**Modular race car for STEM lessons**

**Who and why**
- An after-school engineering programme lends radio-controlled cars to pupils from about 10 years old.
- Pupils change one thing, drive, measure and change it back. Ready-made toy cars don't allow that.
- Tutors repair the cars with hand tools.

**Product**
- A 1/18-class, four-wheel-drive, radio-controlled race car, 7.4 V.
- 20 cars a year.

**What pupils change, without tools**
- Wheels, suspension setting, weight distribution, gearing, battery and control unit.
- At least three gear settings, with at least 1.7:1 between the slowest and the fastest.

**Targets**
- Fits a 280 x 210 x 110 mm space, at any steering angle.
- At most 850 g ready to drive, plus 100 g of extra ballast and a pupil-made body wrap.
- Calculated no-load speed of at least 20 km/h in the middle gear.
- Climbs a 1 in 5 ramp steadily in the lowest gear, fully loaded.
- 15 minutes of driving per charge.
- Crosses a 10 mm ridge and turns inside a 1.2 m circle.

**Safety and surroundings**
- Supervised indoor use on smooth, dusty floors, with frequent knocks against walls.
- Opening the drive compartment must stop the drive before the gap reaches 12 mm.
- EN 71-1 and EN IEC 62115 apply.

**Must fit what the programme owns**
- Tyres: 55 mm diameter, 22 mm wide.
- Two-cell balance chargers with an XT30 power plug and a 3-way JST XH balance plug. Charging takes place outside the car.

**Design reasoning**

**1. Loads that the car must carry**

At the limits of the brief the car weighs 0.85 + 0.10 = 0.95 kg, or 9.3 N.

- Ramp: 9.3 N x 0.196 is 1.8 N. With 0.5 N of rolling drag, the tyres must push 2.3 N, which is 63 mN m at a 27.5 mm radius.
- Steering: a front wheel carries 2.33 N, 8.8 mm outside its kingpin. With a friction of 1, two wheels need 2 x 2.33 x 8.8 = 41 mN m.
- Jammed wheels: the motor stalls, and one axle may take all its torque. This sizes the driveline.

**2. A chassis that runs, and a body that pupils work in**

The pan carries gearboxes, suspension and steering. A separate body carries motor, belt, electronics, battery and ballast. It stands on four legs and is held by four screws from below, for tutors only.

I consider putting the motor in the pan beside the centre shaft. The gear change would then be buried under the body. One motor per axle loses too: it adds a second 55 g can, and pupils would have to set two gear changes alike.

The legs are 5.8 mm in 6.6 mm sockets. The printed diagonal of 86 mm may scatter by about 0.4 mm each way, and the 0.8 mm of room takes that up. The countersunk screws do the centring.

**3. Gearing that a child can change**

Swapping spur gears would mean setting a tooth mesh at each change. Two opposed three-step pulleys of 15, 18 and 21 mm need only a belt moved sideways. The belt's path differs by about 0.4 mm between steps, so one 98 mm belt serves all three.

Behind the belt come a 13:45 spur pair and 13:33 bevels, 8.8:1 together. The pulleys make that 6.3, 8.8 or 12.3.

- Middle gear: 22,000 rpm / 8.8 x 0.173 m gives 26 km/h without load.
- Ramp in low gear: 63 / (12.3 x 0.75 assumed efficiency) = 6.8 mN m at the motor, which is rated at 8. The middle gear would need 9.6, so the low gear is necessary.

**4. The lid tensions the belt**

The motor sits in a cradle that rocks on a pin 16 mm from its axis. A cam on the lid's hinge presses the cradle's lever and passes dead centre by 10 degrees. The shut lid stretches the belt to 104.4 mm, about 2.5 N a strand. With the lid open the motor rocks about 2.5 mm toward the countershaft, and the belt is nearly slack.

A magnet in the lid works a Hall switch on the drive board, which disables the motor bridge.

**5. Driveline against its torque**

Stall in low gear gives 30 x 1.4 = 42 mN m on the countershaft and 42 / 3.9 = 10.8 N at its teeth. This force lifts the pinion, so its bracket is screwed down on both sides. One axle can see 42 x 3.46 x 2.54 = 0.37 N m, or 0.185 N m a wheel.

- The centre shaft is 4 mm steel. At its 1.5 mm pin hole, 145 / (pi x 64 / 16 - 1.5 x 16 / 6) gives 17 MPa in torsion, before the hole's notch effect.
- The countershaft is steel with its pinion cut on it. The 45-tooth gear is acetal.
- Cups, dogbones and axles are 16MnCr5, free of lead, and the sockets are case-hardened. Nylon blades slide in their slots; their strength and the acetal teeth's must still be worked out.
- Differential gears are bought in sintered steel.

**6. Suspension that can be reset by hand**

Each shock's upper stud slides in an arched, notched slot, with two notches in front and five behind. A three-lobed knob clamps it. A row of plain holes would mean taking the stud out each time.

The slots end where the loaded pan still clears a 10 mm ridge. In the innermost notches the pan is 21 mm up with the shocks extended, and sinks by 5 to 6 mm under load, which leaves about 15. One notch further in would leave about 10 in front and 12 behind, too little to count on.

The shock acts 22.5 mm along a 41 mm arm, so its 8.3 mm stroke gives about 15 mm at the wheel. A grease film of 0.03 mm round the piston does the damping, without seals.

**7. Steering that survives walls**

A 0.2 N m micro servo drives two bellcranks through a sprung saver. The saver holds to 0.07 N m, above the 0.041 needed, and reaches 0.13 after yielding by 30 degrees. A rigid horn would send every knock into the servo's gears. Stops on the front hubs limit steering to 32 degrees.

**8. Modules, ballast and wiring**

- The battery slides down on rails onto its XT30 plug. A sprung button catches the hook under it. At 2.5 A for the motor and 1 A for the rest, 1.1 Ah lasts 19 minutes.
- The controller plugs onto eight contacts and is held by two pairs of magnets.
- Six steel discs of 11 g sit under magnetic covers, two in the nose and four in the tail.
- Power and signal wires pass through an 8 x 14.2 mm opening in the bay floor. A wall keeps them off the centre shaft. The motor leads have slack for the cradle's rocking.

**9. How the pieces are made**

- **Body, pan, gearboxes, arms, rims, knobs (41 kinds):** nylon powder printing in PA12. At 20 cars a year this needs no moulds and allows undercuts. Bearing seats and the pivots of arms, links and steering are finished by cutting.
- **Shafts, cups, pulleys, shock metalwork:** turned from bar, then milled where there are flats or slots.
- **Acetal gear and steel pinion:** hobbed.
- **Window and weights:** laser-cut.
- **Springs and hinge rod:** wire.
- **Drive and control boards:** FR4 circuit boards.
- **Bought:** tyres, foam, differential gears, bearings, ball ends, turnbuckles, motor, servo, pack, connectors, belt, magnets and screws.

**10. Assembly and service**

1. Screw the gearbox bases, servo and steering posts to the pan; add the bellcranks and links.
2. Lay in the finished centre shaft and differentials, then close the gearboxes.
3. Add arms, dogbones, hubs and tie rods, then upper deck, bumper, towers and shocks.
4. Fit latch, countershaft, motor cradle, belt, drive board and lid into the body.
5. Feed the servo's lead up through the bay floor, lower the body onto the pan and start all four screws before tightening any.
6. Add weights, covers, controller, battery, shock knobs and wheels.
7. Set the spur mesh last, with the car on its wheels, by sliding the countershaft bracket on its slots.

**11. Check against the brief**

The model that follows still lacks one change called for below, the nylon round the magnets, and it must be made before its release.

| Target | Verdict |
|---|---|
| 280 x 210 x 110 mm | Met: 253 long over the shock knobs, 188 wide at the worst lock and bump, 91 high as drawn and about 98 with the rear shocks in their outermost notches |
| 850 g | Met by estimate: 670 to 740 g; to be weighed |
| 100 g extra load | Included in the load sums; to be tested. The six discs give 68 g, so the wrap or larger bays must supply the rest |
| Three gears, 1.7:1 | Met: 1.96:1 |
| 20 km/h, no load | Met: 26 km/h |
| 1 in 5 ramp | To be tested: the torque suffices, 6.8 of 8 mN m, but the motor then draws 6.8 / 3.2 = 2.1 A plus its idling current. A resettable fuse that holds 2.5 A when cool holds about three quarters of that at 50 °C, 1.9 A, and would cut a long climb short. The one on the motor holds 4 A when cool and so about 3.0 A at 50 °C, which leaves 0.9 A for idling. It trips at 6.8 A, below the 30 / 3.2 = 9.4 A of a stalled motor. Both a long climb and a stalled motor have to be tried |
| 15 minutes | To be tested: 19 minutes by calculation, but only 15 if a fifth of the charge stays in the pack |
| 10 mm ridge | Arm ends clear the floor by 12 mm. The loaded pan clears it by about 20 with the front shocks in their outermost notches, and by about 15 in the innermost ones, front and rear; to be tested at speed |
| 1.2 m circle | About 0.9 m expected; to be tested |
| Drive off before 12 mm | About 9 mm expected for the cut-off; to be tested. The motor then coasts; if it still turns at 12 mm, the bridge must brake it |
| Tool-free changes | Provided for all six; to be tested with pupils, above all the locking torque of the wheel nuts |
| Repair with hand tools | Screws and headed pins come out; the battery and controller cases are glued, and need screws unless they are exchanged whole |
| Tyres and chargers | Met: drawn for 55 x 22 mm tyres; the two-cell pack has an XT30 socket and a 3-way XH header |
| EN 71-1, EN IEC 62115 | Missed while glue alone holds the magnets, see below; all else to be tested |

**Weak spots I accept, except the magnets' glue, wall knocks, dust and hard bumps**

- The magnets are held by glue alone. Their retention decides the toy-safety test. This one can't stay, as a child may swallow a loose magnet: nylon must shut in each one on both faces. The wider gaps weaken the catches and shift the lid switch, so both have to be tested. What has to be worked out is how each of the 17 magnets goes in and what then closes the nylon behind it, how thick the nylon over the faces may be, and whether lid, covers and controller then need stronger magnets.
- The wheel knobs stand 15 mm outside the tyres and meet walls first at the sides; the shock knobs do so in front and behind. An impact sum for their 3 mm studs and axle ends is still missing; if it fails, a bumper must lead the knobs.
- In a low-gear stall the bracket may let the mesh open by an estimated 0.2 mm.
- The front cover has three round fits at once, and some covers may need easing.
- The gearboxes are greased but unsealed, so dust will get in. The wear has to be measured on dusty floors, and shaft seals added if it is quick.
- In the innermost shock notches a hard bump brings the pan down to about 5 mm off the floor, where the shocks reach the end of their stroke. A 10 mm ridge would strike it there; if this happens at speed, the slots must end further out.
- Damping changes with the grease's temperature.

design.py (build123d, millimetres) builds the pieces and their assembly, and ends with product, the parts list, where each made piece names the folder of its shop programs. Its other words: bodies: what moves as one, the first standing still; joins: how the copies of a body hold; joints: a tree, each at 0 in the pose drawn; stops: copies that meet at the end of a range; loops: pins that close a linkage; couples: gears, screws, belts and cables; followers: pushed along until they touch; rolls: how it runs on the floor; springs: their two ends; cables: drawn only; order: each copy with the way it comes from, and how far; show: about six seconds of the product at work; along: threaded on before the wire is fixed; yearly: how many are made in a year; spec: the ratings, loads, sizes and flows of such a product; drives: what moves each axis; tools: tool points with their payload. Part 1 of 4:

FILE: design.py
"""Modular STEM car: a 1/18 four-wheel-drive chassis under a drop-on body with belt drive, battery, controller and ballast."""

import functools
import math

from build123d import *


def sin(degrees):
    return math.sin(math.radians(degrees))


def cos(degrees):
    return math.cos(math.radians(degrees))


def tan(degrees):
    return math.tan(math.radians(degrees))


# Stance. The nose points to -y, the car's left side is +x.
TYRE_D, TYRE_W = 55, 22
WHEELBASE = 162
DROOP = 15  # the wheel centres hang this far under the differentials
KICK = 8  # the front suspension leans back by this angle
SHAFT_Z = TYRE_D / 2 + DROOP
FRONT_Y, REAR_Y = -WHEELBASE / 2 + DROOP * sin(KICK), WHEELBASE / 2  # the differentials

# Body
HALF_W, TOP, SILL, WALL = 53.5, 84.5, 41.5, 2
SILL_STEP_Y, REAR_SILL = 11, 43
SHOULDER_X, SHOULDER_Z, SHOULDER_R, EDGE_R = 46.5, 72.5, 7.5, 3
BROW_Y, TAIL_Y, SLOPE = -41, 56, 17.5  # the top falls ahead of the brow and rises behind the tail
FRONT_CORNER_Y, FRONT_SWEEP, CORNER_R = -48.5, 13, 9
NOSE_Y, NOSE_R, NOSE_BLEND = -62.5, 17, 7
WAIST_Y, WAIST_R, REAR_CORNER, REAR_ARCH_Y = 52, 15, (49.5, 69.5), 76  # behind the waist the tail draws in between the tyres
FRONT_RAMP, REAR_RAMP = (-43, 28.5), (52.5, 39)  # where the underside starts to rise, and its angle
DECK_Z, SEAM_Z, STEP_Z = 53.5, 68.5, 78.5
BAY_Y, DIVIDER_Y, SPINE_X, SPINE_Z = (BROW_Y, 50), (-23.5, -20.5), (14.5, 17.1), 79.5
HUMP_X = (23.5, 27.5)  # foot and crest of the modules' grip
GRIP_X, GRIP_L, GRIP_LIP = 30, 32, 2  # the finger hollow under the battery's crest
RAIL_X, RAIL_W, RAIL_H, RAIL_TOP, RAIL_PLAY = 48, 2.4, 1, 66, 0.3  # on the bays' end walls; they guide the modules and take their side loads
WELL_Y, WELL_Z, WELL_FLOOR = -4.5, 46.8, 1.6
PEGS = [(-35, 44), (43, 46)]
LEGS = [(19.5, -31), (-19.5, -31), (22, 44), (-22, 44)]
LEG_D, LEG_PLAY, LEG_SOCKET, LEG_CLEAR_D = 5.8, 0.8, (1.25, 2), 2.6  # the sockets' wall and height; the screws' holes are ISO 273 coarse
GAP = 0.2  # round printed pieces
COVER_HALF, COVER_T, FRONT_COVER_Y, REAR_COVER_Y = 40, 2.2, -45.5, 56.5
NOTCH_HALF, NOTCH_DEPTH, REAR_NOTCH_Y = 12, 3.5, 70
BIG_MAGNET, SMALL_MAGNET, MAGNET_GAP = (6, 3), (4, 2), 0.1  # a pair pulls 9 and 3.5 N
FRONT_MAGNETS, REAR_MAGNETS = [(22, -49.7, 76.5), (-22, -49.7, 76.5)], [(5, 63.5, 81.5), (-5, 63.5, 81.5)]
LID_MAGNETS, CONTROLLER_MAGNETS = [(11, 5.5, SPINE_Z), (11, 43, SPINE_Z)], [(23, -33.5, DECK_Z), (47.5, -33.5, DECK_Z)]
WEIGHT_D, WEIGHT_T, WEIGHT_HOLE, NOSE_FLOOR_Z = 22, 4, 5, 62
REAR_WEIGHT = (22, 63, 72)  # middle of each standing pair
MEDALLION_D, MEDALLION_H = 12.5, 0.4
SHELL_WALL = 1.6
CONTROLLER_Y, BATTERY_Y = (BAY_Y[0] + GAP, DIVIDER_Y[0] - GAP), (DIVIDER_Y[1] + GAP, BAY_Y[1] - GAP)
CABLE_WAY, CABLE_WAY_SIZE = (8.4, 2.6), (8, 14.2)  # through the well's floor; the plugs pass it
VENT_W, VENT_PITCH, VENTS = 2.6, 5, [(-31, 7.5, 7, 18), (-38, 42, 5, 11), (-23, -17.5, 6, 15)]  # middle, slots and length, under motor and board

# Lid
LID_EDGE_X, LID_T, LID_OPEN = SPINE_X[1], 2.2, 115
WINDOW_X, WINDOW_Y, PANE_T, PANE_LAP, PANE_R = (-30.5, 5), (9.5, 47.5), 1, 1, 1
PANE, PANE_Z = (WINDOW_X[1] - WINDOW_X[0] + 2 * PANE_LAP, WINDOW_Y[1] - WINDOW_Y[0] + 2 * PANE_LAP), TOP - LID_T + 0.2
HINGE, KNUCKLE_R, HINGE_ROD_Y = (-49, 70.5), 4.5, (-46, 60)
CAM_THROW, CAM_R, CAM_LOCK = 4.3, 2.2, 10  # the cam ends this many degrees past dead centre

# Battery latch and plugs
LATCH_Y, LATCH_Z, BUTTON_D, BUTTON_X, LATCH_TRAVEL = 14.7, 48.9, 4.6, 57, 2.2
SLIDER_X, SLIDER_HALF, HOOK_X, LATCH_SPRING_X, LATCH_ENTRY = 35, 5, (42, 44.6), 26, 6
LATCH_SPRING = (3.8, 0.45)  # outside, wire; 3.2 to 5.8 N
BARB, BARB_SLACK, RAMP_ANGLE, RAMP_H = 2, 0.2, 30, 2.1  # the ramps lean this far from upright
KEEPER_Z, KEEPER_T, KEEPER_SCREWS = 46.4, 1.8, [(40, LATCH_Y - 8), (40, LATCH_Y + 8)]
XT30_AT, XT30_SIZE, XT30_BODY = (27.5, -14.5), (10.2, 5.2), 7.5  # AMASS XT30U
BALANCE_AT, BALANCE_SIZE, BALANCE_BODY, BALANCE_PITCH = (43, -14.5), (9.9, 5.75), 7, 2.5  # JST B3B-XH-A, for a 2S balance charger
HEADER_AT, HEADER_SIZE, HEADER_WAYS, HEADER_PITCH, HEADER_BODY = (37, -28.5), (20.4, 2.6), 8, 2.54, (2.5, 8.5)  # plug and socket
PACK_VENTS, PACK_VENT, PACK_VENT_PITCH = 9, (1.2, 9), 5
PACK_SIZE, PACK_AT = (30, 55, 18), (35, 19.5)
SWITCH_AT, SWITCH_SIZE, SWITCH_TRAVEL, SWITCH_HANDLE = (21.1, -29.8), (4.3, 8.6, 4), 2, 4
RECEIVER_AT, RECEIVER_SIZE = (35.5, -31), (12, 10, 3.5)
BOARD_T = 1.6
CONTROL_BOARD, CONTROL_BOARD_AT = (32, 21), (35, -36.6, 65.9)
DRIVE_BOARD, DRIVE_BOARD_AT, DRIVE_BOARD_HOLES = (62, 33), (-18.5, -22.5, 55.5), [(-27.5, -13), (27.5, -13), (-27.5, 13), (27.5, 13)]
SOCKETS = {"battery": (24.5, 0), "motor": (-21, 2), "servo": (-16, -12.5), "link": (12, -12.5)}  # on the drive board
LID_SENSOR, LID_SENSOR_GAP = (-3.5, -13), 2.5  # the Hall switch on the drive board, and the shut lid's magnet over the board
POWER_PLUG, SIGNAL_PLUG_H = (8.5, 7.9, 16.5), 8  # JST VH and PH, mated
CONTROL_PADS = {"link": (2.5, 5.2), "receiver": (0.5, -8), "switch": (-13.2, 0)}  # where the wires are soldered

# Belt drive
SPUR_MODULE, PINION_TEETH, MAIN_TEETH, SPUR_SHIFT, SPUR_BACKLASH = 0.6, 13, 45, 0.3, 0.1
COUNTER_LEAN = 25
SPUR_CENTRES = SPUR_MODULE * (PINION_TEETH + MAIN_TEETH) / 2
COUNTER = (-SPUR_CENTRES * sin(COUNTER_LEAN), SHAFT_Z + SPUR_CENTRES * cos(COUNTER_LEAN))
COUNTER_Y = 13  # the countershaft's front end; its lengths run from there
COUNTER_L, COUNTER_TEETH, COUNTER_SEAT, COUNTER_FLAT = 34.5, (4, 11), 19.3, (30, 34.5)
MAIN_Y, MAIN_W, MAIN_HUB_D, MAIN_HUB_L = 18, 5, 10, 5
MOTOR, MOTOR_D, MOTOR_L, MOTOR_FACE_Y, MOTOR_HOLES = (-30, 66), 24.4, 31, 29, 17  # 370 can
MAIN_PIN_Y = MAIN_Y + MAIN_W + MAIN_HUB_L / 2
MOTOR_SHAFT, MOTOR_BOSS, MOTOR_TAGS = (2, 15), (6.4, 1.7), 9
PROTECTOR_AT, PROTECTOR_SIZE, PROTECTOR_LEGS = (-1, -8), (12.8, 8.9, 3), (5.1, 3)  # on the motor's end; pitch and length
CRADLE_PIVOT, CRADLE_T, CRADLE_BOSS_Y, CRADLE_LUG = (-34, 50.5), 2.5, (22.3, 31.5), 3.2
CRADLE_PIN_Y = (CRADLE_BOSS_Y[0] - GAP - CRADLE_LUG, CRADLE_BOSS_Y[1] + GAP + CRADLE_LUG)
BELT_D, STEP_D, STEP_W, STEP_RIM, PULLEY_HUB_D, PULLEY_HUB_L = 1.5, (15, 18, 21), 2.6, 0.5, 10, 4
PULLEY_L, PULLEY_PLAY, BELT_Y, SET_SCREW = PULLEY_HUB_L + 3 * STEP_W, 0.03, 39.7, (2.5, 3)
PULLEY_NOSE, BELT_GROOVE, BELT_SLOT = (5.3, 0.5), 2, (15, 5)  # diameter and length; the grooves' width; the opening under the largest step
BRACKET_SCREWS = [(6, 12.8), (6, 33.2), (-11, 10), (-17, 33.2)]  # on both sides of the pinion, which the main gear lifts
MESH_SET = 1.2  # the bracket slides this far each way, to set the mesh
MAIN_GAP_Z = 48.2  # the well's wall is open to this height beside the main gear

# Gearboxes and differentials, about the middle of the differential; +y points to the car's middle
BEVEL_MODULE, BEVEL_TEETH, RING_TEETH, SIDE_TEETH, SPIDER_TEETH = 0.8, 13, 33, 12, 10
BEVEL_BACKLASH, BEVEL_PRESSURE = 0.2, 25
CASE_D, CASE_ROOM, CASE_END, CASE_SCREW_Y = 19.4, 5.4, 8.3, 7.3
SPIDER_BACK = 6.2
MR84, MR106, MR128 = (4, 8, 3), (6, 10, 3), (8, 12, 3.5)  # bore, outside, width
DIFF_SEAT_X, PINION_SEAT_Y, PINION_BACK_Y, PINION_NOSE_Y = 8.7, 15.7, 14.4, 10
END_FLOAT, SHAFT_FLOAT = 0.1, 0.5  # of the bearings in their seats; of the shaft, each way, in the front pinion
DRUM_R, DRUM_X, BOX_HALF, BOX_LID_H = 15.7, -4, 10.3, 4
BOX_SCREWS = [(12.4, 10.5), (-12.4, 10.5), (12.4, -10.5), (-12.4, -10.5)]
GUARD_R, GUARD_X, GUARD_TOP = 9.2, 21, -3  # the guard under each drive cup is its arm's up-stop
FOOT_SCREWS = [(6, 13.6), (-6, 13.6), (-6, -7.5)]
SHAFT_D, SHAFT_FLAT = 4, 1.5
SHAFT_Y = (FRONT_Y + PINION_NOSE_Y + SHAFT_FLOAT, REAR_Y - PINION_NOSE_Y - 0.2)
SHAFT_FLAT_L = (PINION_SEAT_Y - PINION_NOSE_Y, SHAFT_Y[1] - REAR_Y + PINION_SEAT_Y)  # front and rear; the rear pinion seats on its flat's end and locates the shaft
PAN_Z, PAN_T, PAN_RIM = SHAFT_Z - 15, 2, 3.5

# Half shafts
CUP_X, CUP_D, CUP_BORE, CUP_MOUTH, CUP_FLOOR, CUP_BACK, CUP_SLOT = 17.4, 7.4, 4.8, 2, 4.2, 5, 3.4  # lengths from the ball's centre
CUP_FLATS, CUP_TIP_X, CUP_LEAD, CUP_SLOT_DEPTH = 2.2, 2.6, 1.1, 6  # the lead-in lets a dogbone bend 44 degrees
DOGBONE_L, DOGBONE_D, DOGBONE_NECK, DOGBONE_BALL = 40, 3, 2.2, 4.6
DOGBONE_TIP, DOGBONE_WAIST, DOGBONE_FILLET = 1.1, (4.5, 6), 0.6
DRIVE_PIN_D, DRIVE_PIN_L, BLADE_T = 1.5, 7, 3.2
HUB_SEATS = (5.2, 9)  # outward from the kingpin
AXLE_PIN, AXLE_NECK, AXLE_END = 13.3, 15, 23
HEX_AF, HEX_FROM, HEX_TO, HUB_FACE = 8, 12.1, 15.2, 16.6
HEX_BOSS, HEX_BORE, HEX_SLOT = (5.3, 0.5), 4.1, 1.6

# Suspension, across the car (x) and up (z) from the middle of the differential; y along the hinge pins
ARM_PIVOT, ARM_L, ARM_T, ARM_HALF, FORK_HALF, EYE_R = (13, -12), 41, 4, 10, (3.25, 6), 2.3
ARM_LUGS, ARM_ROOT, HUB_HALF = (ARM_HALF + 0.25, ARM_HALF + 3.25), 9.5, FORK_HALF[0] - 0.25
ARM_STOP = 9.5  # degrees above level; the tyre is then still clear of the body, and the pan of the floor
HUB_LOW, HUB_HIGH = (-3.6, -12), (-13.2, 15.5)  # arm and link pivots, from the kingpin at wheel centre
ARM_ANGLE = math.degrees(math.asin((DROOP + ARM_PIVOT[1] - HUB_LOW[1]) / ARM_L))
HUB_X = ARM_PIVOT[0] + ARM_L * cos(ARM_ANGLE) - HUB_LOW[0]
WHEEL_OFFSET = 8.8
LINK_L, LINK_ANGLE, LINK_Y, LINK_T = 30, 21, -4, 3.2
LINK_PIVOT = (HUB_X + HUB_HIGH[0] - LINK_L * cos(LINK_ANGLE), HUB_HIGH[1] - DROOP + LINK_L * sin(LINK_ANGLE))
SHOULDER_D, SHOULDER_L, STEP_THREAD = 3, 3.5, 4  # of the step screws
SHOCK_SCREW = (2, 8)  # its shoulder goes this far into the arm, and its thread this much further
PIN_D, PIN_PLAY, PILOT_D, CLEAR_D = 2, 0.2, 1.6, 2.3  # hinge pins; holes for 2 mm tapping screws
PRINTED_UNDER, REAMED_UNDER, SEAT_STOCK, GLUE_GAP = 0.05, 0.03, 0.06, 0.05  # press holes under their nominal size; turned off the printed journals; round glued seats
JOURNAL_OVER, SPIGOT_PLAY = 0.008, 0.4  # a steel journal in a ball bearing, m5; a printed spigot in a printed hole
REAMED_OVER = 0.03  # the play of the steering's and the suspension's reamed pivots
PRESS_D, KNURL, PIN_HEAD = PIN_D - PRINTED_UNDER, (2.04, 2.3), (3.2, 0.8)  # diameter and length
KNUCKLE_H, JAW_H, BARREL_R = 6.6, 9.5, 5.4
LOCK, LOCK_FACE, LOCK_REACH, LOCK_Z = 32, 117, (6.8, 10.5), (2.6, 5)  # the knuckle's lug meets the carrier at this steer; its face's heading, radii and heights
SHOCK_Y, SHOCK_ON_ARM, SHOCK_STROKE = -14.2, 22.5, 8.3
SHOCK_FOOT = (ARM_PIVOT[0] + SHOCK_ON_ARM * cos(ARM_ANGLE), ARM_PIVOT[1] - SHOCK_ON_ARM * sin(ARM_ANGLE))
SPRING_D, SPRING_WIRE, SPRING_SEATS = 11, 0.9, (5.8, 7.4)  # seats: under the top eye, over the bottom eye
SHOCK_D, SHOCK_BORE, SHOCK_TOP, SHOCK_END, SLEEVE_D = 6.4, 4.76, 5.2, 1.2, 8.6
ROD_D, ROD_THREAD, ROD_RELIEF, INSERT_L, BUMP_RING = 2.5, 2, (1.45, 1.1), 3, 1
PISTON_D, PISTON_L, DRIVER_SLOT = 4.7, 2.6, (1.6, 1)  # a film of damping grease round the piston is the damper
PISTON_RELIEF = (4.5, 0.6)  # diameter and length; it clears the end of the bore, which the reamer leaves small

# Towers: the slot's centre and radius, and as angles from upright its ends and the stud; further in, the loaded pan would not surely clear a 10 mm ridge
TOWER_Y, TOWER_BAND, SLOT_W = (-24.9, -20.4), 9, 3.4
FRONT_TOWER = dict(centre=(15.5, -17.5), radius=36.5, ends=(24.9, 32.5), stud=32.5, notches=2, bridge=20)
REAR_TOWER = dict(centre=(15.5, -25), radius=51.5, ends=(12.2, 33.5), stud=18.5, notches=5, bridge=26.5)
TOWER_SCREWS, TOWER_RECESS = [(11.3, 13.2), (8, 16.5), (-8, 16.5), (-11.3, 13.2)], (5, 2.5)
BRACKET_BACK, BRACKET_HOLES, BRACKET_FOOT, BRACKET_CLEAR_D = -14, [(3.3, 13), (-3.3, 13)], 9.8, 2.4  # the screws' holes are ISO 273 medium
BRACKET_PILOTS, BRACKET_PILOT, PAD_HALF, PAD_BACK = [(7.4, 12.4), (-7.4, 12.4)], (3, 2), 10.2, -4.5  # the gearbox lid's pad
SPACER_D, SHOCK_EYE_T, STUD_D = 7.4, 3.6, 3
BUSH_D, BUSH_L, BUSH_FLANGE, BUSH_BORE = 4.5, 4.7, (7, 0.8), 3.1
SPACER_L = SHOCK_Y + SHOCK_EYE_T / 2 + 0.15 - BUSH_L - TOWER_Y[1]
BUMPER_Z, BUMPER_SCREWS = -12.4, [(5, -17.8), (-5, -17.8)]

# Steering
CRANK_X, CRANK_Y, CRANK_Z, CRANK_T = 21.5, -43.5, 32.6, 4
TIE_ARM, TIE_RISE, DRAG_ARM, CRANK_SIDE = (-3, -19), 2, 11.5, 11  # the tie rods' balls stand where the toe keeps still in bump
POST_D, POST_L, POST_THREAD = 4, 16, 6.5
BALL_D, BALL_H, BALL_EYE_D, BALL_EYE_T, BALL_PLAY = 4, 4.3, 6.2, 2.2, 0.04
ROD_END, TIE_ROD_L, SERVO_LINK_L = (4.2, 10), 22, 16  # the eye's shank, and the turnbuckles
STEER_ARM = (-6.5, 19)  # the tie rod's eye stands clear of the tyre's sidewall
UPPER_DECK_T, DECK_WAIST = 1.8, (12.4, -56)  # the tie rods rise past the deck's waist
DECK_RELIEF, DECK_RELIEF_R = (18.4, -60), 5  # clears the tie rod's inner end at full lock and bump
SERVO_AT, SERVO_SIZE, SERVO_SHAFT, SERVO_HOLES, SERVO_TAB, SERVO_CAP = (10.5, -16, PAN_Z + 6.1), (22.8, 12.2, 22.7), 5.5, 27.8, (16, 18.5), 26.7  # MG90S
SERVO_SWING = 29
SPLINE, SPLINE_DEPTH, SPLINE_PLAY = (4.8, 30, 20), 0.3, 0.04  # diameter, top and teeth; the hub's socket is broached this much larger
SAVER_D, SAVER_HUB_L, SAVER_ARM_T, SAVER_THREAD, HORN_R = 8, 8, 2, 8, 10
HUB_FINGER, HORN_FINGER = (5.9, 7.7), (8, 10.2)  # radii; both stand between the spring's legs
SAVER_WIRE, SAVER_COIL_R, SAVER_TURNS, SAVER_PITCH, SAVER_BEND_R, SAVER_LEG_R = 1.1, 4.9, 4, 1.2, 1.6, 10.4
SAVER_SPREAD, SAVER_PRELOAD = 28, 35  # degrees from the middle to each leg, and wound up; it gives at 0.07 N m, and has 0.13 after a whole lock
SAVER_GIVE = (-30.2, 29.2)  # from straight ahead to the knuckles' stops

# Wheels and knobs
RIM_D, RIM_SEAT_D, RIM_BORE, RIM_W, RIM_LIP, SPOKE_T = 39, 36.6, 34, 20, 1.2, 4
TREAD_H, TYRE_WALL, TREAD_PERIODS, PIN_ROWS, TREAD_PIN_D = 0.9, 2, 12, 2.1, 2
FOAM_D, FOAM_W = 47.5, 14
LOBE_R, VALLEY_R = 13.6, 8.4
RIM_TURNS, WHEEL_KNOB_TURNS, SHOCK_KNOB_TURNS = (60, 0, 0, 0), (105, 60, 0, 0), (80, 45, 60, 100)
WHEEL_KNOB, SHOCK_KNOB, KNOB_COLLAR, KNOB_INSERT_L = (9, 18), (10.5, 22), (11.6, 3.5), 6  # diameter and length


# ---------------------------------------------------------------- sketches and features

ADD, CUT, KEEP = Mode.ADD, Mode.SUBTRACT, Mode.INTERSECT
BASE = (Align.CENTER, Align.CENTER, Align.MIN)
SIDES = (1, -1)


def outline(*points):
    """A sketch through corners (u, v) or (u, v, radius)."""
    with BuildSketch() as sketch:
        Polygon(*[p[:2] for p in points], align=None)
        for u, v, radius in [p for p in points if len(p) == 3]:
            fillet(sketch.vertices().sort_by_distance((u, v, 0))[0], radius)
    return sketch.sketch


def symmetric(*points):
    """The same from the right half."""
    return outline(*points, *[(-p[0], *p[1:]) for p in reversed(points)])


def lever(a, ra, b, rb):
    """Two circles and the tangents between them."""
    heading = math.degrees(math.atan2(b[1] - a[1], b[0] - a[0]))
    spread = math.degrees(math.acos((ra - rb) / math.dist(a, b)))
    on = lambda c, r, angle: (c[0] + r * cos(heading + angle), c[1] + r * sin(heading + angle))
    with BuildSketch() as sketch:
        with BuildLine():
            Line(on(a, ra, -spread), on(b, rb, -spread))
            ThreePointArc(on(b, rb, -spread), on(b, rb, 0), on(b, rb, spread))
            Line(on(b, rb, spread), on(a, ra, spread))
            ThreePointArc(on(a, ra, spread), on(a, ra, 180), on(a, ra, -spread))
        make_face()
    return sketch.sketch


def flatted(d, flat):
    """A round section with a flat toward +x."""
    with BuildSketch() as sketch:
        Circle(d / 2)
        with Locations((flat + d / 2, 0)):
            Rectangle(d, d, mode=CUT)
    return sketch.sketch


def polar(radius, angle):
    return radius * cos(angle), radius * sin(angle)


def hexagon(across_flats):
    with BuildSketch() as sketch:
        RegularPolygon(across_flats / 2, 6, major_radius=False)
    return sketch.sketch


def pad(sketch, axis, start, end, mode=ADD, frame=Location()):
    """Extrudes a sketch of (y, z), (x, z) or (x, y) along x, y or z."""
    plane = {"x": Plane.YZ.offset(start), "y": Plane.XZ.offset(-start), "z": Plane.XY.offset(start)}[axis]
    way = {"x": (1, 0, 0), "y": (0, 1, 0), "z": (0, 0, 1)}[axis]
    extrude(frame * (plane * sketch), amount=end - start, dir=heading(frame, way), mode=mode)


def block(x, y, z, mode=ADD, frame=Location()):
    """A box between two values on each axis."""
    with Locations(frame * Pos(sum(x) / 2, sum(y) / 2, sum(z) / 2)):
        Box(abs(x[1] - x[0]), abs(y[1] - y[0]), abs(z[1] - z[0]), mode=mode)


def along(axis, centre, start):
    """The place on a line along x, y or z whose own z runs along that line."""
    u, v = centre
    return {"x": Pos(start, u, v) * Rot(0, 90, 0), "y": Pos(u, start, v) * Rot(-90, 0, 0), "z": Pos(u, v, start)}[axis]


def rod(axis, centre, d, start, end, mode=ADD, frame=Location()):
    """A round boss or hole along x, y or z."""
    with Locations(frame * along(axis, centre, min(start, end))):
        Cylinder(d / 2, abs(end - start), align=BASE, mode=mode)


def turned(*points, mode=ADD, frame=Location()):
    """Revolves corners (radius, z) or (radius, z, corner radius) about z."""
    revolve(frame * (Plane.XZ * outline(*points)), Axis(frame.position, heading(frame, (0, 0, 1))), mode=mode)


def bore(axis, centre, d, start, end, lead=0.3, frame=Location()):
    """A hole from its mouth at start, with a lead-in chamfer."""
    depth = end - start
    lip = math.copysign(lead, depth)
    turned((0, 0), (d / 2 + lead, 0), (d / 2, lip), (d / 2, depth), (0, depth), mode=CUT, frame=frame * along(axis, centre, start))


def countersunk(centre, face, through, frame=Location(), head=4, clear=CLEAR_D):
    """A hole for a 2 mm countersunk screw, upward from the face."""
    turned((0, -1), (head / 2, -1), (head / 2, 0.1), (clear / 2, 0.1 + (head - clear) / 2), (clear / 2, through), (0, through), mode=CUT, frame=frame * Pos(*centre, face))


def magnet_pocket(at, size):
    """For the upper magnet of a pair that meets at the point."""
    rod("z", at[:2], size[0] + 2 * GLUE_GAP, at[2] - MAGNET_GAP, at[2] + MAGNET_GAP + size[1], CUT)


def magnet_boss(at, end):
    rod("z", at[:2], SMALL_MAGNET[0] + 1.8, at[2] + MAGNET_GAP, end)
    magnet_pocket(at, SMALL_MAGNET)


def plug_collar(at, size, depth, way, tails, keyed=False):
    """A connector's pocket from the deck up (+1) or down (-1); the shoulder behind it takes the push, and the tails pass through."""
    width, length = size
    block(about(at[0], width + 3), about(at[1], length + 3), (DECK_Z + way, DECK_Z + way * (depth + 1)))
    pad(plug_section(size, -GLUE_GAP, keyed), "z", *sorted((DECK_Z - way, DECK_Z + way * depth)), CUT, Pos(*at))
    block(about(at[0], width - 1.6), about(at[1], tails), (DECK_Z, DECK_Z + way * (depth + 2)), CUT)


def plug_section(size, inset=0, keyed=True):
    """A keyed one is rounded at its +x end."""
    x, y = size[0] / 2 - inset, size[1] / 2 - inset
    key = (1.5,) if keyed else ()
    return outline((-x, -y), (x, -y, *key), (x, y, *key), (-x, y))


def medallion(frame, d=MEDALLION_D):
    """The raised ring that marks a module."""
    turned((d / 2 - 0.9, -0.3), (d / 2, -0.3), (d / 2, MEDALLION_H, 0.3), (d / 2 - 0.9, MEDALLION_H, 0.3), frame=frame)


def point(frame, *xyz):
    return (frame * Pos(*xyz)).position


def heading(frame, way):
    return point(frame, *way) - frame.position


def about(middle, size):
    return middle - size / 2, middle + size / 2


def both(half):
    return -half, half


def flank(module, teeth, radius, thickening, pressure):
    """Half the angle, in radians, that an involute tooth takes up at a radius."""
    involute = lambda angle: math.tan(angle) - angle
    base = module * teeth / 2 * cos(pressure)
    return (math.pi / 2 + thickening / module) / teeth + involute(math.radians(pressure)) - involute(math.acos(min(base / radius, 1)))


def spur_outline(teeth, shift):
    """Hobbed teeth, one centred on +x."""
    pitch = SPUR_MODULE * teeth / 2
    root, tip = pitch + SPUR_MODULE * (shift - 1.25), pitch + SPUR_MODULE * (shift + 1)
    start = max(root + 0.1, pitch * cos(20))
    half = lambda r: math.degrees(flank(SPUR_MODULE, teeth, r, 2 * shift * SPUR_MODULE * tan(20) - SPUR_BACKLASH, 20))
    with BuildSketch() as sketch:
        with BuildLine():
            for k in range(teeth):
                on = lambda r, angle: (r * cos(360 * k / teeth + angle), r * sin(360 * k / teeth + angle))
                for side in SIDES:
                    Line(on(root, side * half(start)), on(start, side * half(start)))
                    ThreePointArc(*[on(r, side * half(r)) for r in (start, (start + tip) / 2, tip)])
                Line(on(tip, -half(tip)), on(tip, half(tip)))
                Line(on(root, half(start)), on(root, 360 / teeth - half(start)))
        make_face()
    return sketch.sketch


def bevel_teeth(teeth, mate, face, front, back, first_gap):
    """A straight bevel gear on z with its apex at the origin, and a web from front to back."""
    cone, distance = math.degrees(math.atan2(teeth, mate)), BEVEL_MODULE * math.hypot(teeth, mate) / 2
    small, virtual = 1 - face / distance, teeth / cos(cone)
    pitch, tip, root = BEVEL_MODULE * virtual / 2, 0.85 * BEVEL_MODULE, -1.15 * BEVEL_MODULE
    at = lambda h, k=1: (k * (distance * sin(cone) + h * cos(cone)), k * (distance * cos(cone) - h * sin(cone)))
    heel, toe = at(root - 0.1), at(root - 0.1, small)
    turned(*dict.fromkeys([(0, front or toe[1]), (toe[0], front or toe[1]), toe, at(tip, small), at(tip), heel, (heel[0], back), (0, back)]))

    def gap(k):
        def on(h, side):
            angle = math.pi / virtual - flank(BEVEL_MODULE, virtual, pitch + h, -BEVEL_BACKLASH / 2, BEVEL_PRESSURE)
            r, z = at((pitch + h) * math.cos(angle) - pitch, k)
            return Vector(r, side * k * (pitch + h) * math.sin(angle), z)

        flanks = [Edge.make_three_point_arc(on(root, side), on(0, side), on(tip + 0.15, side)) for side in SIDES]
        r, z = at(tip + 0.8, k)
        return Wire([*flanks, Edge.make_line(on(root, 1), on(root, -1)), *[Edge.make_line(on(tip + 0.15, side), (r, 0, z)) for side in SIDES]])

    cutter = Solid.make_loft([gap(small - 0.02), gap(1.03)], ruled=True)
    with PolarLocations(0, teeth, first_gap):
        add(cutter, mode=CUT)


# ---------------------------------------------------------------- frames

FRONT_BOX, REAR_BOX = Pos(0, FRONT_Y, SHAFT_Z), Pos(0, REAR_Y, SHAFT_Z) * Rot(0, 0, 180)
FRONT_AXLE, REAR_AXLE = Pos(0, -WHEELBASE / 2, TYRE_D / 2) * Rot(-KICK, 0, 0) * Pos(0, 0, DROOP), REAR_BOX
BOXES, AXLES = [FRONT_BOX, REAR_BOX], [FRONT_AXLE, REAR_AXLE]
FRONT_SLOPE, REAR_SLOPE = Pos(0, BROW_Y, TOP) * Rot(SLOPE, 0, 0), Pos(0, TAIL_Y, TOP) * Rot(SLOPE, 0, 0)
SERVO = Pos(*SERVO_AT) * Rot(0, -90, 0)  # its shaft points to the car's right, its own x up
FLIP = Rot(180, 0, 0)


def on_slot(tower, angle, out=0):
    return tower["centre"][0] + (tower["radius"] + out) * sin(angle), tower["centre"][1] + (tower["radius"] + out) * cos(angle)


def shock_length(tower):
    return math.dist(on_slot(tower, tower["stud"]), SHOCK_FOOT)


def tie_rod_ends(side):
    return Vector(side * (CRANK_X + TIE_ARM[0]), CRANK_Y + TIE_ARM[1], CRANK_Z + CRANK_T + TIE_RISE + BALL_H), point(FRONT_AXLE, side * (HUB_X + STEER_ARM[0]), STEER_ARM[1], CRANK_T / 2 + BALL_H - DROOP)


HUB_Z = SERVO_CAP + 0.5
HORN_Z = HUB_Z + SAVER_HUB_L
HORN_TOP, CRANK_H = HORN_Z + 0.15 + LINK_T, SHAFT_Z + BOX_LID_H - CRANK_Z - 0.1
POST_Z = SHAFT_Z + BOX_LID_H - POST_L
LID_TRIP = (DRIVE_BOARD_AT[0] + LID_SENSOR[0], DRIVE_BOARD_AT[1] + LID_SENSOR[1], DRIVE_BOARD_AT[2] + BOARD_T + LID_SENSOR_GAP)
SERVO_LINK_ENDS = point(SERVO, HORN_R, 0, HORN_TOP + BALL_H), Vector(-CRANK_X - CRANK_SIDE, CRANK_Y, CRANK_Z + CRANK_T + BALL_H)


# ---------------------------------------------------------------- body and modules


def top_at(y):
    return TOP + tan(SLOPE) * (min(y - BROW_Y, 0) + max(y - TAIL_Y, 0))


def shoulder(inset=0, side=1):
    """The two corners of the body's bevelled shoulder."""
    lean = math.degrees(math.atan2(TOP - SHOULDER_Z, HALF_W - SHOULDER_X))
    return [(side * (HALF_W - inset), SHOULDER_Z - inset * tan(45 - lean / 2), EDGE_R - inset), (side * (SHOULDER_X - inset * tan(lean / 2)), TOP - inset, SHOULDER_R - inset)]


@functools.cache
def body_plan(inset=0):
    peak, (x, y) = FRONT_CORNER_Y - HALF_W * tan(FRONT_SWEEP), REAR_CORNER
    with BuildSketch() as sketch:
        with BuildLine():
            Polyline((-x, y), (-HALF_W, WAIST_Y), (-HALF_W, FRONT_CORNER_Y), (0, peak), (HALF_W, FRONT_CORNER_Y), (HALF_W, WAIST_Y), (x, y))
            ThreePointArc((x, y), (0, REAR_ARCH_Y), (-x, y))
        make_face()
        with Locations((0, NOSE_Y)):
            Circle(NOSE_R)
        fillet(sketch.vertices().filter_by(lambda v: abs(v.X) > x - 1 and abs(v.Y - WAIST_Y) > 1), CORNER_R)
        fillet(sketch.vertices().filter_by(lambda v: abs(v.Y - WAIST_Y) < 1), WAIST_R)
        fillet(sketch.vertices().filter_by(lambda v: abs(v.X) < NOSE_R and NOSE_Y < v.Y < 0), NOSE_BLEND)
        if inset:
            offset(amount=-inset)
    return sketch.sketch


def body_end(*stations):
    """The sloping nose or tail, with its upper edge rounded."""
    wide = symmetric((2 * HALF_W - SHOULDER_X, 20), (2 * HALF_W - SHOULDER_X, 2 * SHOULDER_Z - TOP), shoulder()[1])
    with BuildPart() as form:
        loft([Pos(0, y, top_at(y) - TOP) * (Plane.XZ * wide) for y in stations], ruled=True)
        pad(body_plan(), "z", 35, 100, KEEP)
        upper = form.edges().filter_by(lambda e: (e @ 0.5).Z > 62 and abs((e % 0.5).Z) < 0.99)
        fillet(upper.filter_by(lambda e: body_plan().wire().distance_to(((e @ 0.5).X, (e @ 0.5).Y, 0)) < 0.01), EDGE_R)
    return form.part


def body_form():
    with BuildPart() as form:
        pad(symmetric((HALF_W, 35), *shoulder()), "y", *BAY_Y)
        add([body_end(-85, BROW_Y), body_end(BAY_Y[1], TAIL_Y), body_end(TAIL_Y, 80)])
    return form.part


def module_section(inset=0):
    inner = SPINE_X[1] + GAP + inset
    return outline((inner, DECK_Z + inset), (HALF_W - inset, DECK_Z + inset), *shoulder(inset), (HUMP_X[1] + inset / 2, TOP - inset, 1), (HUMP_X[0] + inset / 2, STEP_Z - inset, 1), (inner, STEP_Z - inset))


def under_body():
    """The hollow under the decks and ballast tubs."""
    with BuildPart() as room:
        loft([Pos(0, y, top_at(y) - TOP) * (Plane.XZ * symmetric((HALF_W, 20), (HALF_W, SHOULDER_Z - 7.4), shoulder(WALL)[1])) for y in (-85, BROW_Y, TAIL_Y, 80)], ruled=True)
        pad(body_plan(WALL), "z", 35, 100, KEEP)
        block(both(60), (BAY_Y[0] - WALL, BAY_Y[1] + WALL), (DECK_Z - WALL, 100), CUT)
        block((-60, SPINE_X[0]), (WELL_Y - WALL, BAY_Y[1] + WALL), (WELL_Z - WELL_FLOOR, 100), CUT)
        block(both(NOSE_R + 0.5), (-85, BAY_Y[0]), (NOSE_FLOOR_Z - 1.6, 100), CUT)
        block(both(COVER_HALF + WALL), (-85, BAY_Y[0]), (FRONT_MAGNETS[0][2] - BIG_MAGNET[1] - 1.5, 100), CUT)
        block(both(COVER_HALF + WALL), (BAY_Y[1], 80), (REAR_MAGNETS[0][2] - BIG_MAGNET[1] - 1.5, 100), CUT)
        for side in SIDES:
            block(about(side * REAR_WEIGHT[0], WEIGHT_D + 3.6), (REAR_WEIGHT[1] - WEIGHT_T - 1.8, 80), (REAR_WEIGHT[2] - WEIGHT_D / 2 - 1.6, 100), CUT)
        rod("y", HINGE, 6, -60, 80, CUT)
    return room.part


@functools.cache
def make_body():
    under_deck = DECK_Z - WALL
    with BuildPart() as body:
        add(body_form())
        pad(outline((-85, SILL + (85 + FRONT_RAMP[0]) * tan(FRONT_RAMP[1])), (FRONT_RAMP[0], SILL, 12), (SILL_STEP_Y, SILL), (SILL_STEP_Y + 1, REAR_SILL), (REAR_RAMP[0], REAR_SILL, 12), (80, REAR_SILL + (80 - REAR_RAMP[0]) * tan(REAR_RAMP[1])), (80, 30), (-85, 30)), "x", -60, 60, CUT)
        add(under_body(), mode=CUT)
        # transmission bay with its well
        block((WALL - HALF_W, SPINE_X[0]), BAY_Y, (DECK_Z, 100), CUT)
        block((WALL - HALF_W, SPINE_X[0] - WALL), (WELL_Y, BAY_Y[1]), (WELL_Z, 100), CUT)
        block((-60, 0), BAY_Y, (HINGE[1] - KNUCKLE_R - GAP, 100), CUT)
        block((0, SPINE_X[1]), BAY_Y, (SPINE_Z, 100), CUT)
        # module bays, and the finger groove across their divider
        for y in ((BAY_Y[0], DIVIDER_Y[0]), (DIVIDER_Y[1], BAY_Y[1])):
            block((SPINE_X[1], 60), y, (DECK_Z, 100), CUT)
        for y, way in ((BAY_Y[0], 1), (DIVIDER_Y[0], -1), (DIVIDER_Y[1], 1), (BAY_Y[1], -1)):
            pad(symmetric((RAIL_W / 2, DECK_Z), (RAIL_W / 2, RAIL_TOP - 2), (RAIL_W / 4, RAIL_TOP)), "y", *sorted((y, y + way * RAIL_H)), frame=Pos(RAIL_X, 0, 0))
        pad(outline((SPINE_X[1], STEP_Z + 0.3), (HUMP_X[0], STEP_Z + 0.3), (HUMP_X[1], TOP + 0.3), (SPINE_X[1], TOP + 0.3)), "y", *DIVIDER_Y, CUT)
        # ballast bays
        pad(outline((BAY_Y[0] - WALL, top_at(BAY_Y[0] - WALL) - COVER_T), (BAY_Y[0] - WALL, 100), (-85, 100), (-85, top_at(-85) - COVER_T)), "x", *both(COVER_HALF + GAP), CUT)
        rod("z", (0, NOSE_Y), 2 * (NOSE_R - WALL), NOSE_FLOOR_Z, 100, CUT)
        block(both(NOTCH_HALF), (-60, -28), (-COVER_T - NOTCH_DEPTH, 5), CUT, FRONT_SLOPE)
        turned((0, -0.5), (WEIGHT_HOLE / 2 - GAP, -0.5), (WEIGHT_HOLE / 2 - GAP, 2 * WEIGHT_T), (WEIGHT_HOLE / 2 - 0.8, 2 * WEIGHT_T + 0.6), (0, 2 * WEIGHT_T + 0.6), frame=Pos(0, NOSE_Y, NOSE_FLOOR_Z))
        pad(outline((REAR_COVER_Y - GAP, top_at(REAR_COVER_Y - GAP) - COVER_T), (80, top_at(80) - COVER_T), (80, 100), (REAR_COVER_Y - GAP, 100)), "x", *both(COVER_HALF + GAP), CUT)
        block(both(NOTCH_HALF), (REAR_NOTCH_Y, 85), (top_at(REAR_NOTCH_Y) - COVER_T - NOTCH_DEPTH, 100), CUT)  # a finger lifts the rear cover here
        for side in SIDES:
            pad(lever((side * REAR_WEIGHT[0], REAR_WEIGHT[2] + GAP), WEIGHT_D / 2 + GAP, (side * REAR_WEIGHT[0], 100), WEIGHT_D / 2 + GAP), "y", *about(REAR_WEIGHT[1], 2 * (WEIGHT_T + GAP)), CUT)
        for x, y, z in FRONT_MAGNETS + REAR_MAGNETS:
            rod("z", (x, y), BIG_MAGNET[0] + 2.2, z, 100, CUT)
            rod("z", (x, y), BIG_MAGNET[0] + 2 * GLUE_GAP, z - BIG_MAGNET[1], z, CUT)
        # pegs for the body wrap
        for side in SIDES:
            for y, z in PEGS:
                turned((0, -0.5), (1.5, -0.5), (1.5, 2), (2.1, 2), (2.1, 3.5, 0.5), (0, 3.5), frame=Pos(side * HALF_W, y, z) * Rot(0, side * 90, 0))
        # legs that stand on the pan
        for x, y in LEGS:
            turned((0, 0), (LEG_D / 2 - 0.4, 0), (LEG_D / 2, 0.4), (LEG_D / 2, (WELL_Z if x < 0 < y else DECK_Z) - PAN_Z - 1), (0, (WELL_Z if x < 0 < y else DECK_Z) - PAN_Z - 1), frame=Pos(x, y, PAN_Z))
            bore("z", (x, y), PILOT_D, PAN_Z, PAN_Z + 7)
        # lid hinge, cradle lugs and the seat of the countershaft bracket
        rod("y", HINGE, PIN_D + 0.1, HINGE_ROD_Y[0], 80, CUT)
        for y in (CRADLE_PIN_Y[0], CRADLE_PIN_Y[1] - CRADLE_LUG):
            pad(outline((CRADLE_PIVOT[0] - 4, WELL_Z), (CRADLE_PIVOT[0] + 4, WELL_Z), (CRADLE_PIVOT[0] + 2, CRADLE_PIVOT[1] + 2.5, 1.5), (CRADLE_PIVOT[0] - 2, CRADLE_PIVOT[1] + 2.5, 1.5)), "y", y, y + CRADLE_LUG)
        bore("y", CRADLE_PIVOT, PRESS_D, *CRADLE_PIN_Y[::-1])
        rod("y", CRADLE_PIVOT, 3, BAY_Y[1], BAY_Y[1] + WALL, CUT)  # the pin goes in, and is punched out, through this hole
        block(about(COUNTER[0], BELT_SLOT[0]), about(BELT_Y - STEP_W, BELT_SLOT[1]), (SILL, WELL_Z), CUT)  # the belt is shifted under its pulley here
        rod("y", (0, SHAFT_Z), SPUR_MODULE * MAIN_TEETH + 2.6, MAIN_Y - 1, MAIN_Y + MAIN_W + 1, CUT)
        block((0, SPINE_X[0]), (MAIN_Y - 1, MAIN_Y + MAIN_W + 1), (SILL, MAIN_GAP_Z), CUT)
        rod("y", (0, SHAFT_Z), MAIN_HUB_D + 1.6, MAIN_Y, MAIN_Y + MAIN_W + MAIN_HUB_L + 1, CUT)
        for centre in BRACKET_SCREWS:
            rod("z", centre, 4.8, WELL_Z - 6, WELL_Z - 1)
            bore("z", centre, PILOT_D, WELL_Z, WELL_Z - 6)
        # posts of the drive board, magnet seats, plug collars and cable ways
        for x, y in DRIVE_BOARD_HOLES:
            centre = (DRIVE_BOARD_AT[0] + x, DRIVE_BOARD_AT[1] + y)
            rod("z", centre, 4.6, DECK_Z - 1, DRIVE_BOARD_AT[2])
            bore("z", centre, PILOT_D, DRIVE_BOARD_AT[2], DRIVE_BOARD_AT[2] - 6)
        for x, y, z in LID_MAGNETS:
            block((x, SPINE_X[0]), about(y, SMALL_MAGNET[0] + 2), (z - SMALL_MAGNET[1] - 1.5, z))
        for x, y, z in LID_MAGNETS + CONTROLLER_MAGNETS:
            rod("z", (x, y), SMALL_MAGNET[0] + 2, z - SMALL_MAGNET[1] - 1.5, z)
            rod("z", (x, y), SMALL_MAGNET[0] + 2 * GLUE_GAP, z - SMALL_MAGNET[1], z, CUT)
        plug_collar(XT30_AT, XT30_SIZE, XT30_BODY, -1, 3.2, keyed=True)
        plug_collar(HEADER_AT, HEADER_SIZE, HEADER_BODY[1], -1, 1.2)
        way_x, way_y = map(about, CABLE_WAY, CABLE_WAY_SIZE)
        block((way_x[0] - 1.4, way_x[0]), way_y, (SHAFT_Z - 2.2, WELL_Z - 1))  # keeps the wires off the centre shaft
        with BuildSketch(Plane.XY.offset(WELL_Z - WELL_FLOOR)), Locations(CABLE_WAY):
            RectangleRounded(*CABLE_WAY_SIZE, 2)
        extrude(amount=WELL_FLOOR, mode=CUT)
        with BuildSketch(Plane.XY.offset(SILL)):
            for x, y, slots, length in VENTS:
                with Locations((x, y)), GridLocations(VENT_PITCH, 0, slots, 1):
                    SlotOverall(length, VENT_W, 90)
        extrude(amount=DECK_Z - SILL, mode=CUT)
        # channel of the battery latch
        block((LATCH_SPRING_X - WALL, HALF_W - 1), about(LATCH_Y, 21), (KEEPER_Z, under_deck + 0.5))
        block((SLIDER_X - LATCH_ENTRY, HALF_W - WALL), about(LATCH_Y, 2 * (SLIDER_HALF + GAP)), (KEEPER_Z, under_deck), CUT)
        block((LATCH_SPRING_X, SLIDER_X), about(LATCH_Y, 4.4), (KEEPER_Z, LATCH_Z + 2.2), CUT)
        rod("x", (LATCH_Y, LATCH_Z), BUTTON_D + 2 * GAP, HALF_W - WALL - 0.1, 60, CUT)
        block((HOOK_X[0] - BARB - 0.3, HOOK_X[1] + GAP), about(LATCH_Y, 5.4), (under_deck - 0.1, DECK_Z + 1), CUT)
        for centre in KEEPER_SCREWS:
            bore("z", centre, PILOT_D, KEEPER_Z, KEEPER_Z + 5.2)
    return body.part


def cover_bosses(magnets, slope):
    with BuildPart() as bosses:
        for x, y, z in magnets:
            rod("z", (x, y), BIG_MAGNET[0] + 1.8, z + MAGNET_GAP, 100)
        block(both(60), both(60), (-20, -1), KEEP, slope)
    return bosses.part


def make_front_cover():
    with BuildPart() as cover:
        pad(body_plan(), "z", 60, 100)
        block(both(COVER_HALF), (-85, FRONT_COVER_Y), (60, 100), KEEP)
        block(both(60), both(60), (-COVER_T * cos(SLOPE), 0), KEEP, FRONT_SLOPE)
        fillet(cover.faces().filter_by(lambda f: f.normal_at().Z > 0.9)[0].edges(), 0.9)
        add(front_skirt())
        add(cover_bosses(FRONT_MAGNETS, FRONT_SLOPE))
        for at in FRONT_MAGNETS:
            magnet_pocket(at, BIG_MAGNET)
        medallion(FRONT_SLOPE * Pos(0, (NOSE_Y - 0.5 - BROW_Y) / cos(SLOPE), 0), MEDALLION_D + 1)
    return cover.part

def front_skirt():
    """The ring under the front cover that enters the nose, and the boss that keeps the weights down."""
    with BuildPart() as skirt:
        rod("z", (0, NOSE_Y), 2 * (NOSE_R - WALL - GAP), NOSE_FLOOR_Z + 2.5, 100)
        rod("z", (0, NOSE_Y), 2 * (NOSE_R - WALL - GAP - 1.5), NOSE_FLOOR_Z, 100, CUT)
        rod("z", (0, NOSE_Y), 9, NOSE_FLOOR_Z + 2 * WEIGHT_T + GAP, 100)
        rod("z", (0, NOSE_Y), 6, NOSE_FLOOR_Z, 100, CUT)
        block(both(60), both(60), (-9, -1), KEEP, FRONT_SLOPE)
    return skirt.part


def make_rear_cover():
    with BuildPart() as cover:
        pad(body_plan(), "z", 70, 100)
        block(both(COVER_HALF), (REAR_COVER_Y, 85), (70, 100), KEEP)
        block(both(60), both(60), (-COVER_T * cos(SLOPE), 0), KEEP, REAR_SLOPE)
        fillet(cover.faces().filter_by(lambda f: f.normal_at().Z > 0.9)[0].edges(), 0.6)
        for side in SIDES:  # keys that keep the weights down; they taper, so that the cover may tilt as it comes off
            front, back = about(REAR_WEIGHT[1], 2 * WEIGHT_T)
            low = REAR_WEIGHT[2] + WEIGHT_D / 2 - 1.5
            pad(outline((front + 2, low), (back - 2, low), (back, top_at(back) - COVER_T), (back, top_at(back) - 1), (front, top_at(front) - 1), (front, top_at(front) - COVER_T)), "x", *about(side * REAR_WEIGHT[0], WEIGHT_D - 6))
            rod("y", (side * REAR_WEIGHT[0], REAR_WEIGHT[2]), WEIGHT_D + 2 * GAP, front, back, CUT)
        add(cover_bosses(REAR_MAGNETS, REAR_SLOPE))
        for at in REAR_MAGNETS:
            magnet_pocket(at, BIG_MAGNET)
        medallion(REAR_SLOPE * Pos(0, 9.5, 0), MEDALLION_D + 1)
    return cover.part


def make_weight():
    with BuildPart() as weight:
        Cylinder(WEIGHT_D / 2, WEIGHT_T, align=BASE)
        Hole(WEIGHT_HOLE / 2)
    return weight.part


def make_lid():
    front, back = BAY_Y[0] + GAP, BAY_Y[1] - GAP
    with BuildPart() as lid:
        pad(lid_section(), "y", front, back)
        for y in ((front, front + 8), about(MOTOR_FACE_Y + CRADLE_T / 2, 6), (back - 8, back)):
            rod("y", HINGE, 2 * KNUCKLE_R - 0.2, *y)
        pad(lever(HINGE, 3.5, (HINGE[0], HINGE[1] - CAM_THROW), CAM_R), "y", *about(MOTOR_FACE_Y + CRADLE_T / 2, 4))  # cam
        bore("y", HINGE, PIN_D + PIN_PLAY, back, front)
        block((SPINE_X[0] - 1, SPINE_X[0] + 1), (front, back), (SPINE_Z, TOP - 1))  # lip, set back for a finger
        for at in [*LID_MAGNETS, LID_TRIP]:  # the catches, and the post that works the drive's interlock
            magnet_boss(at, TOP - 1)
        block(WINDOW_X, WINDOW_Y, (TOP - 5, TOP + 1), CUT)
        block(about(sum(WINDOW_X) / 2, PANE[0] + GAP), about(sum(WINDOW_Y) / 2, PANE[1] + GAP), (TOP - 5, PANE_Z + PANE_T), CUT)
        medallion(Pos(-12.5, -16, TOP))
    return lid.part


def lid_section():
    with BuildSketch() as section:
        add(symmetric((HALF_W, 60), *shoulder()))
        add(symmetric((HALF_W - LID_T, 60), *shoulder(LID_T)), mode=CUT)
        add(outline((-60, HINGE[1]), (LID_EDGE_X, HINGE[1]), (LID_EDGE_X, 90), (-60, 90)), mode=KEEP)
        fillet(section.vertices().group_by(Axis.X)[-1], 0.7)
        with BuildSketch(mode=Mode.PRIVATE) as curl:
            with Locations(HINGE):
                Circle(KNUCKLE_R)
                Circle(KNUCKLE_R - LID_T, mode=CUT)
                Rectangle(KNUCKLE_R, KNUCKLE_R, align=(Align.MAX, Align.MAX), mode=KEEP)
        add(curl.sketch)
    return section.sketch


def make_window():
    with BuildPart() as window:
        with BuildSketch():
            RectangleRounded(*PANE, PANE_R)
        extrude(amount=PANE_T)
    return window.part


def module_half(y, upper):
    """Half of a module's shell; the lower half's lip locates the upper."""
    inside = (y[0] + SHELL_WALL, y[1] - SHELL_WALL)
    x = (SPINE_X[1] + GAP + SHELL_WALL / 2, HALF_W - SHELL_WALL / 2)
    lap = (y[0] + SHELL_WALL / 2, y[1] - SHELL_WALL / 2)
    with BuildPart() as half:
        pad(module_section(), "y", *y)
        block((0, 60), both(60), (SEAM_Z, 100) if upper else (0, SEAM_Z), KEEP)
        chamfer(half.faces().sort_by(Axis.Z)[0 if upper else -1].edges(), 0.2)
        if upper:
            block(x, lap, (SEAM_Z, SEAM_Z + 1.3), CUT)
        else:
            chamfer(half.faces().sort_by(Axis.Z)[0].edges(), 0.4)
            block((x[0] + 0.05, x[1] - 0.05), (lap[0] + 0.05, lap[1] - 0.05), (SEAM_Z, SEAM_Z + 1.2))
        pad(module_section(SHELL_WALL), "y", *inside, CUT)
        for end, way in [] if upper else zip(y, SIDES):  # grooves for the bay's rails
            block(about(RAIL_X, RAIL_W + 2.6), (end + way, end + way * (SHELL_WALL + 0.7)), (DECK_Z + 1, RAIL_TOP + 1.5))
            block(about(RAIL_X, RAIL_W + RAIL_PLAY), (end - way, end + way * RAIL_H), (DECK_Z - 1, RAIL_TOP + RAIL_PLAY), CUT)
    return half.part


def make_battery_cap():
    with BuildPart() as cap:
        add(module_half(BATTERY_Y, True))
        pad(outline((HUMP_X[0], STEP_Z - SHELL_WALL), (GRIP_X + SHELL_WALL, STEP_Z - SHELL_WALL), (GRIP_X + SHELL_WALL, TOP - 1), (HUMP_X[1] + 0.5, TOP - 1)), "y", *about(sum(BATTERY_Y) / 2, GRIP_L + 2 * SHELL_WALL))
        pad(outline((SPINE_X[1], STEP_Z), (GRIP_X, STEP_Z, 1.5), (GRIP_X, TOP - GRIP_LIP, 1.5), (SPINE_X[1], TOP - GRIP_LIP)), "y", *about(sum(BATTERY_Y) / 2, GRIP_L), CUT)
        medallion(Pos(35, sum(BATTERY_Y) / 2 + 1.5, TOP))
    return cap.part


def make_battery_tray():
    with BuildPart() as tray:
        add(module_half(BATTERY_Y, False))
        plug_collar(XT30_AT, XT30_SIZE, XT30_BODY, 1, 3.2, keyed=True)
        plug_collar(BALANCE_AT, BALANCE_SIZE, BALANCE_BODY, 1, 2)
        with Locations((SPINE_X[1], PACK_AT[1], (DECK_Z + SEAM_Z) / 2)), GridLocations(0, PACK_VENT_PITCH, 1, PACK_VENTS):
            Box(2 * WALL, *PACK_VENT, mode=CUT)
        tip, low = HOOK_X[0] - BARB, LATCH_Z - 0.4 - RAMP_H
        pad(outline((HOOK_X[0], DECK_Z + 1), (HOOK_X[0], LATCH_Z), (tip, LATCH_Z), (tip, low + RAMP_H), (tip + RAMP_H * tan(RAMP_ANGLE), low), (HOOK_X[1], low), (HOOK_X[1], DECK_Z + 1)), "y", *about(LATCH_Y, 5))  # hook
    return tray.part


def make_controller_cap():
    with BuildPart() as cap:
        add(module_half(CONTROLLER_Y, True))
        block(about(SWITCH_AT[0], 2.8), about(SWITCH_AT[1], 5), (STEP_Z - 3, STEP_Z + 1), CUT)
        block(about(CONTROL_BOARD_AT[0], 8), (CONTROLLER_Y[0] + 1, CONTROL_BOARD_AT[1]), (CONTROL_BOARD_AT[2] + CONTROL_BOARD[1] / 2 + 0.1, TOP - 1))  # keeps the board down
        medallion(Pos(35.5, sum(CONTROLLER_Y) / 2, TOP))
    return cap.part


def make_controller_tray():
    x, y, z = CONTROL_BOARD_AT
    with BuildPart() as tray:
        add(module_half(CONTROLLER_Y, False))
        for side in SIDES:  # slots for the board
            block(about(x + side * (CONTROL_BOARD[0] / 2 + 0.2), 2.2), (CONTROLLER_Y[0] + 1, y + 1.3), (DECK_Z + 1, SEAM_Z - 1))
        block(about(x, CONTROL_BOARD[0] + GAP), (y - BOARD_T - 0.1, y + 0.1), (z - CONTROL_BOARD[1] / 2, SEAM_Z), CUT)
        for at in CONTROLLER_MAGNETS:
            magnet_boss(at, DECK_Z + SMALL_MAGNET[1] + 1)
        plug_collar(HEADER_AT, HEADER_SIZE, HEADER_BODY[0], 1, 1.2)
    return tray.part


def make_latch_button():
    low, high = about(LATCH_Z, BUTTON_D + GAP)
    with BuildPart() as button:
        block((SLIDER_X, HALF_W - WALL), about(LATCH_Y, 2 * SLIDER_HALF), (low, high))
        turned((0, -1), (BUTTON_D / 2, -1), (BUTTON_D / 2, BUTTON_X - HALF_W + WALL, 1.2), (0, BUTTON_X - HALF_W + WALL), frame=along("x", (LATCH_Y, LATCH_Z), HALF_W - WALL))
        catch, ledge = HOOK_X[0] - 0.4, LATCH_Z + BARB_SLACK
        pad(outline((catch - BARB, low), (catch - BARB, ledge), (catch, ledge), (catch, ledge + 0.2), (catch - (high - ledge - 0.2) * tan(RAMP_ANGLE), high), (HOOK_X[1] + 2.6, high), (HOOK_X[1] + 2.6, low)), "y", *about(LATCH_Y, 5.6), CUT)
    return button.part


def make_latch_keeper():
    with BuildPart() as keeper:
        block((LATCH_SPRING_X - WALL, HALF_W - WALL - GAP), about(LATCH_Y, 21), (KEEPER_Z - KEEPER_T, KEEPER_Z))
        for side in SIDES:  # the button's inner stops
            block((SLIDER_X - LATCH_ENTRY + GAP, SLIDER_X - LATCH_TRAVEL), (LATCH_Y + side * 2.3, LATCH_Y + side * SLIDER_HALF), (KEEPER_Z, LATCH_Z + 2))
        block((HOOK_X[0] - 2.5, HOOK_X[1] + 0.5), about(LATCH_Y, 6), (SILL, KEEPER_Z), CUT)  # room under the hook
        for centre in KEEPER_SCREWS:
            rod("z", centre, CLEAR_D, SILL, KEEPER_Z, CUT)
    return keeper.part


# ---------------------------------------------------------------- towers, knobs and wheels


def arc_slot(tower, width):
    with BuildSketch() as sketch:
        with BuildLine():
            ThreePointArc(*[on_slot(tower, angle) for angle in (tower["ends"][0], sum(tower["ends"]) / 2, tower["ends"][1])])
        SlotArc(sketch.pending_edges[0], width)
    return sketch.sketch


def tower_outline(tower):
    (first, last), half = tower["ends"], TOWER_BAND / 2
    root, crest, tip = on_slot(tower, -1, -half), on_slot(tower, -2, half), on_slot(tower, last)
    valley, foot = (crest[0] - 1.1 * (crest[1] - tower["bridge"]), tower["bridge"]), (root[0], 9.8)
    with BuildSketch() as sketch:
        with BuildLine():
            Polyline(crest, valley, (0, valley[1]), (0, foot[1]), foot, root)
            ThreePointArc(root, on_slot(tower, last / 2, -half), on_slot(tower, last, -half))
            ThreePointArc(on_slot(tower, last, -half), (tip[0] + half * cos(last), tip[1] - half * sin(last)), on_slot(tower, last, half))
            ThreePointArc(on_slot(tower, last, half), on_slot(tower, last / 2, half), crest)
        make_face()
        for corner, radius in ((crest, 4), (valley, 4), (foot, 3.2), (root, 1.2)):
            fillet(sketch.vertices().sort_by_distance((*corner, 0))[0], radius)
        add(arc_slot(tower, SLOT_W), mode=CUT)
        with Locations(*[on_slot(tower, first + (last - first) * k / (tower["notches"] - 1), 0.8) for k in range(tower["notches"])]):
            Circle(2, mode=CUT)
        mirror(about=Plane.YZ)
    return sketch.sketch
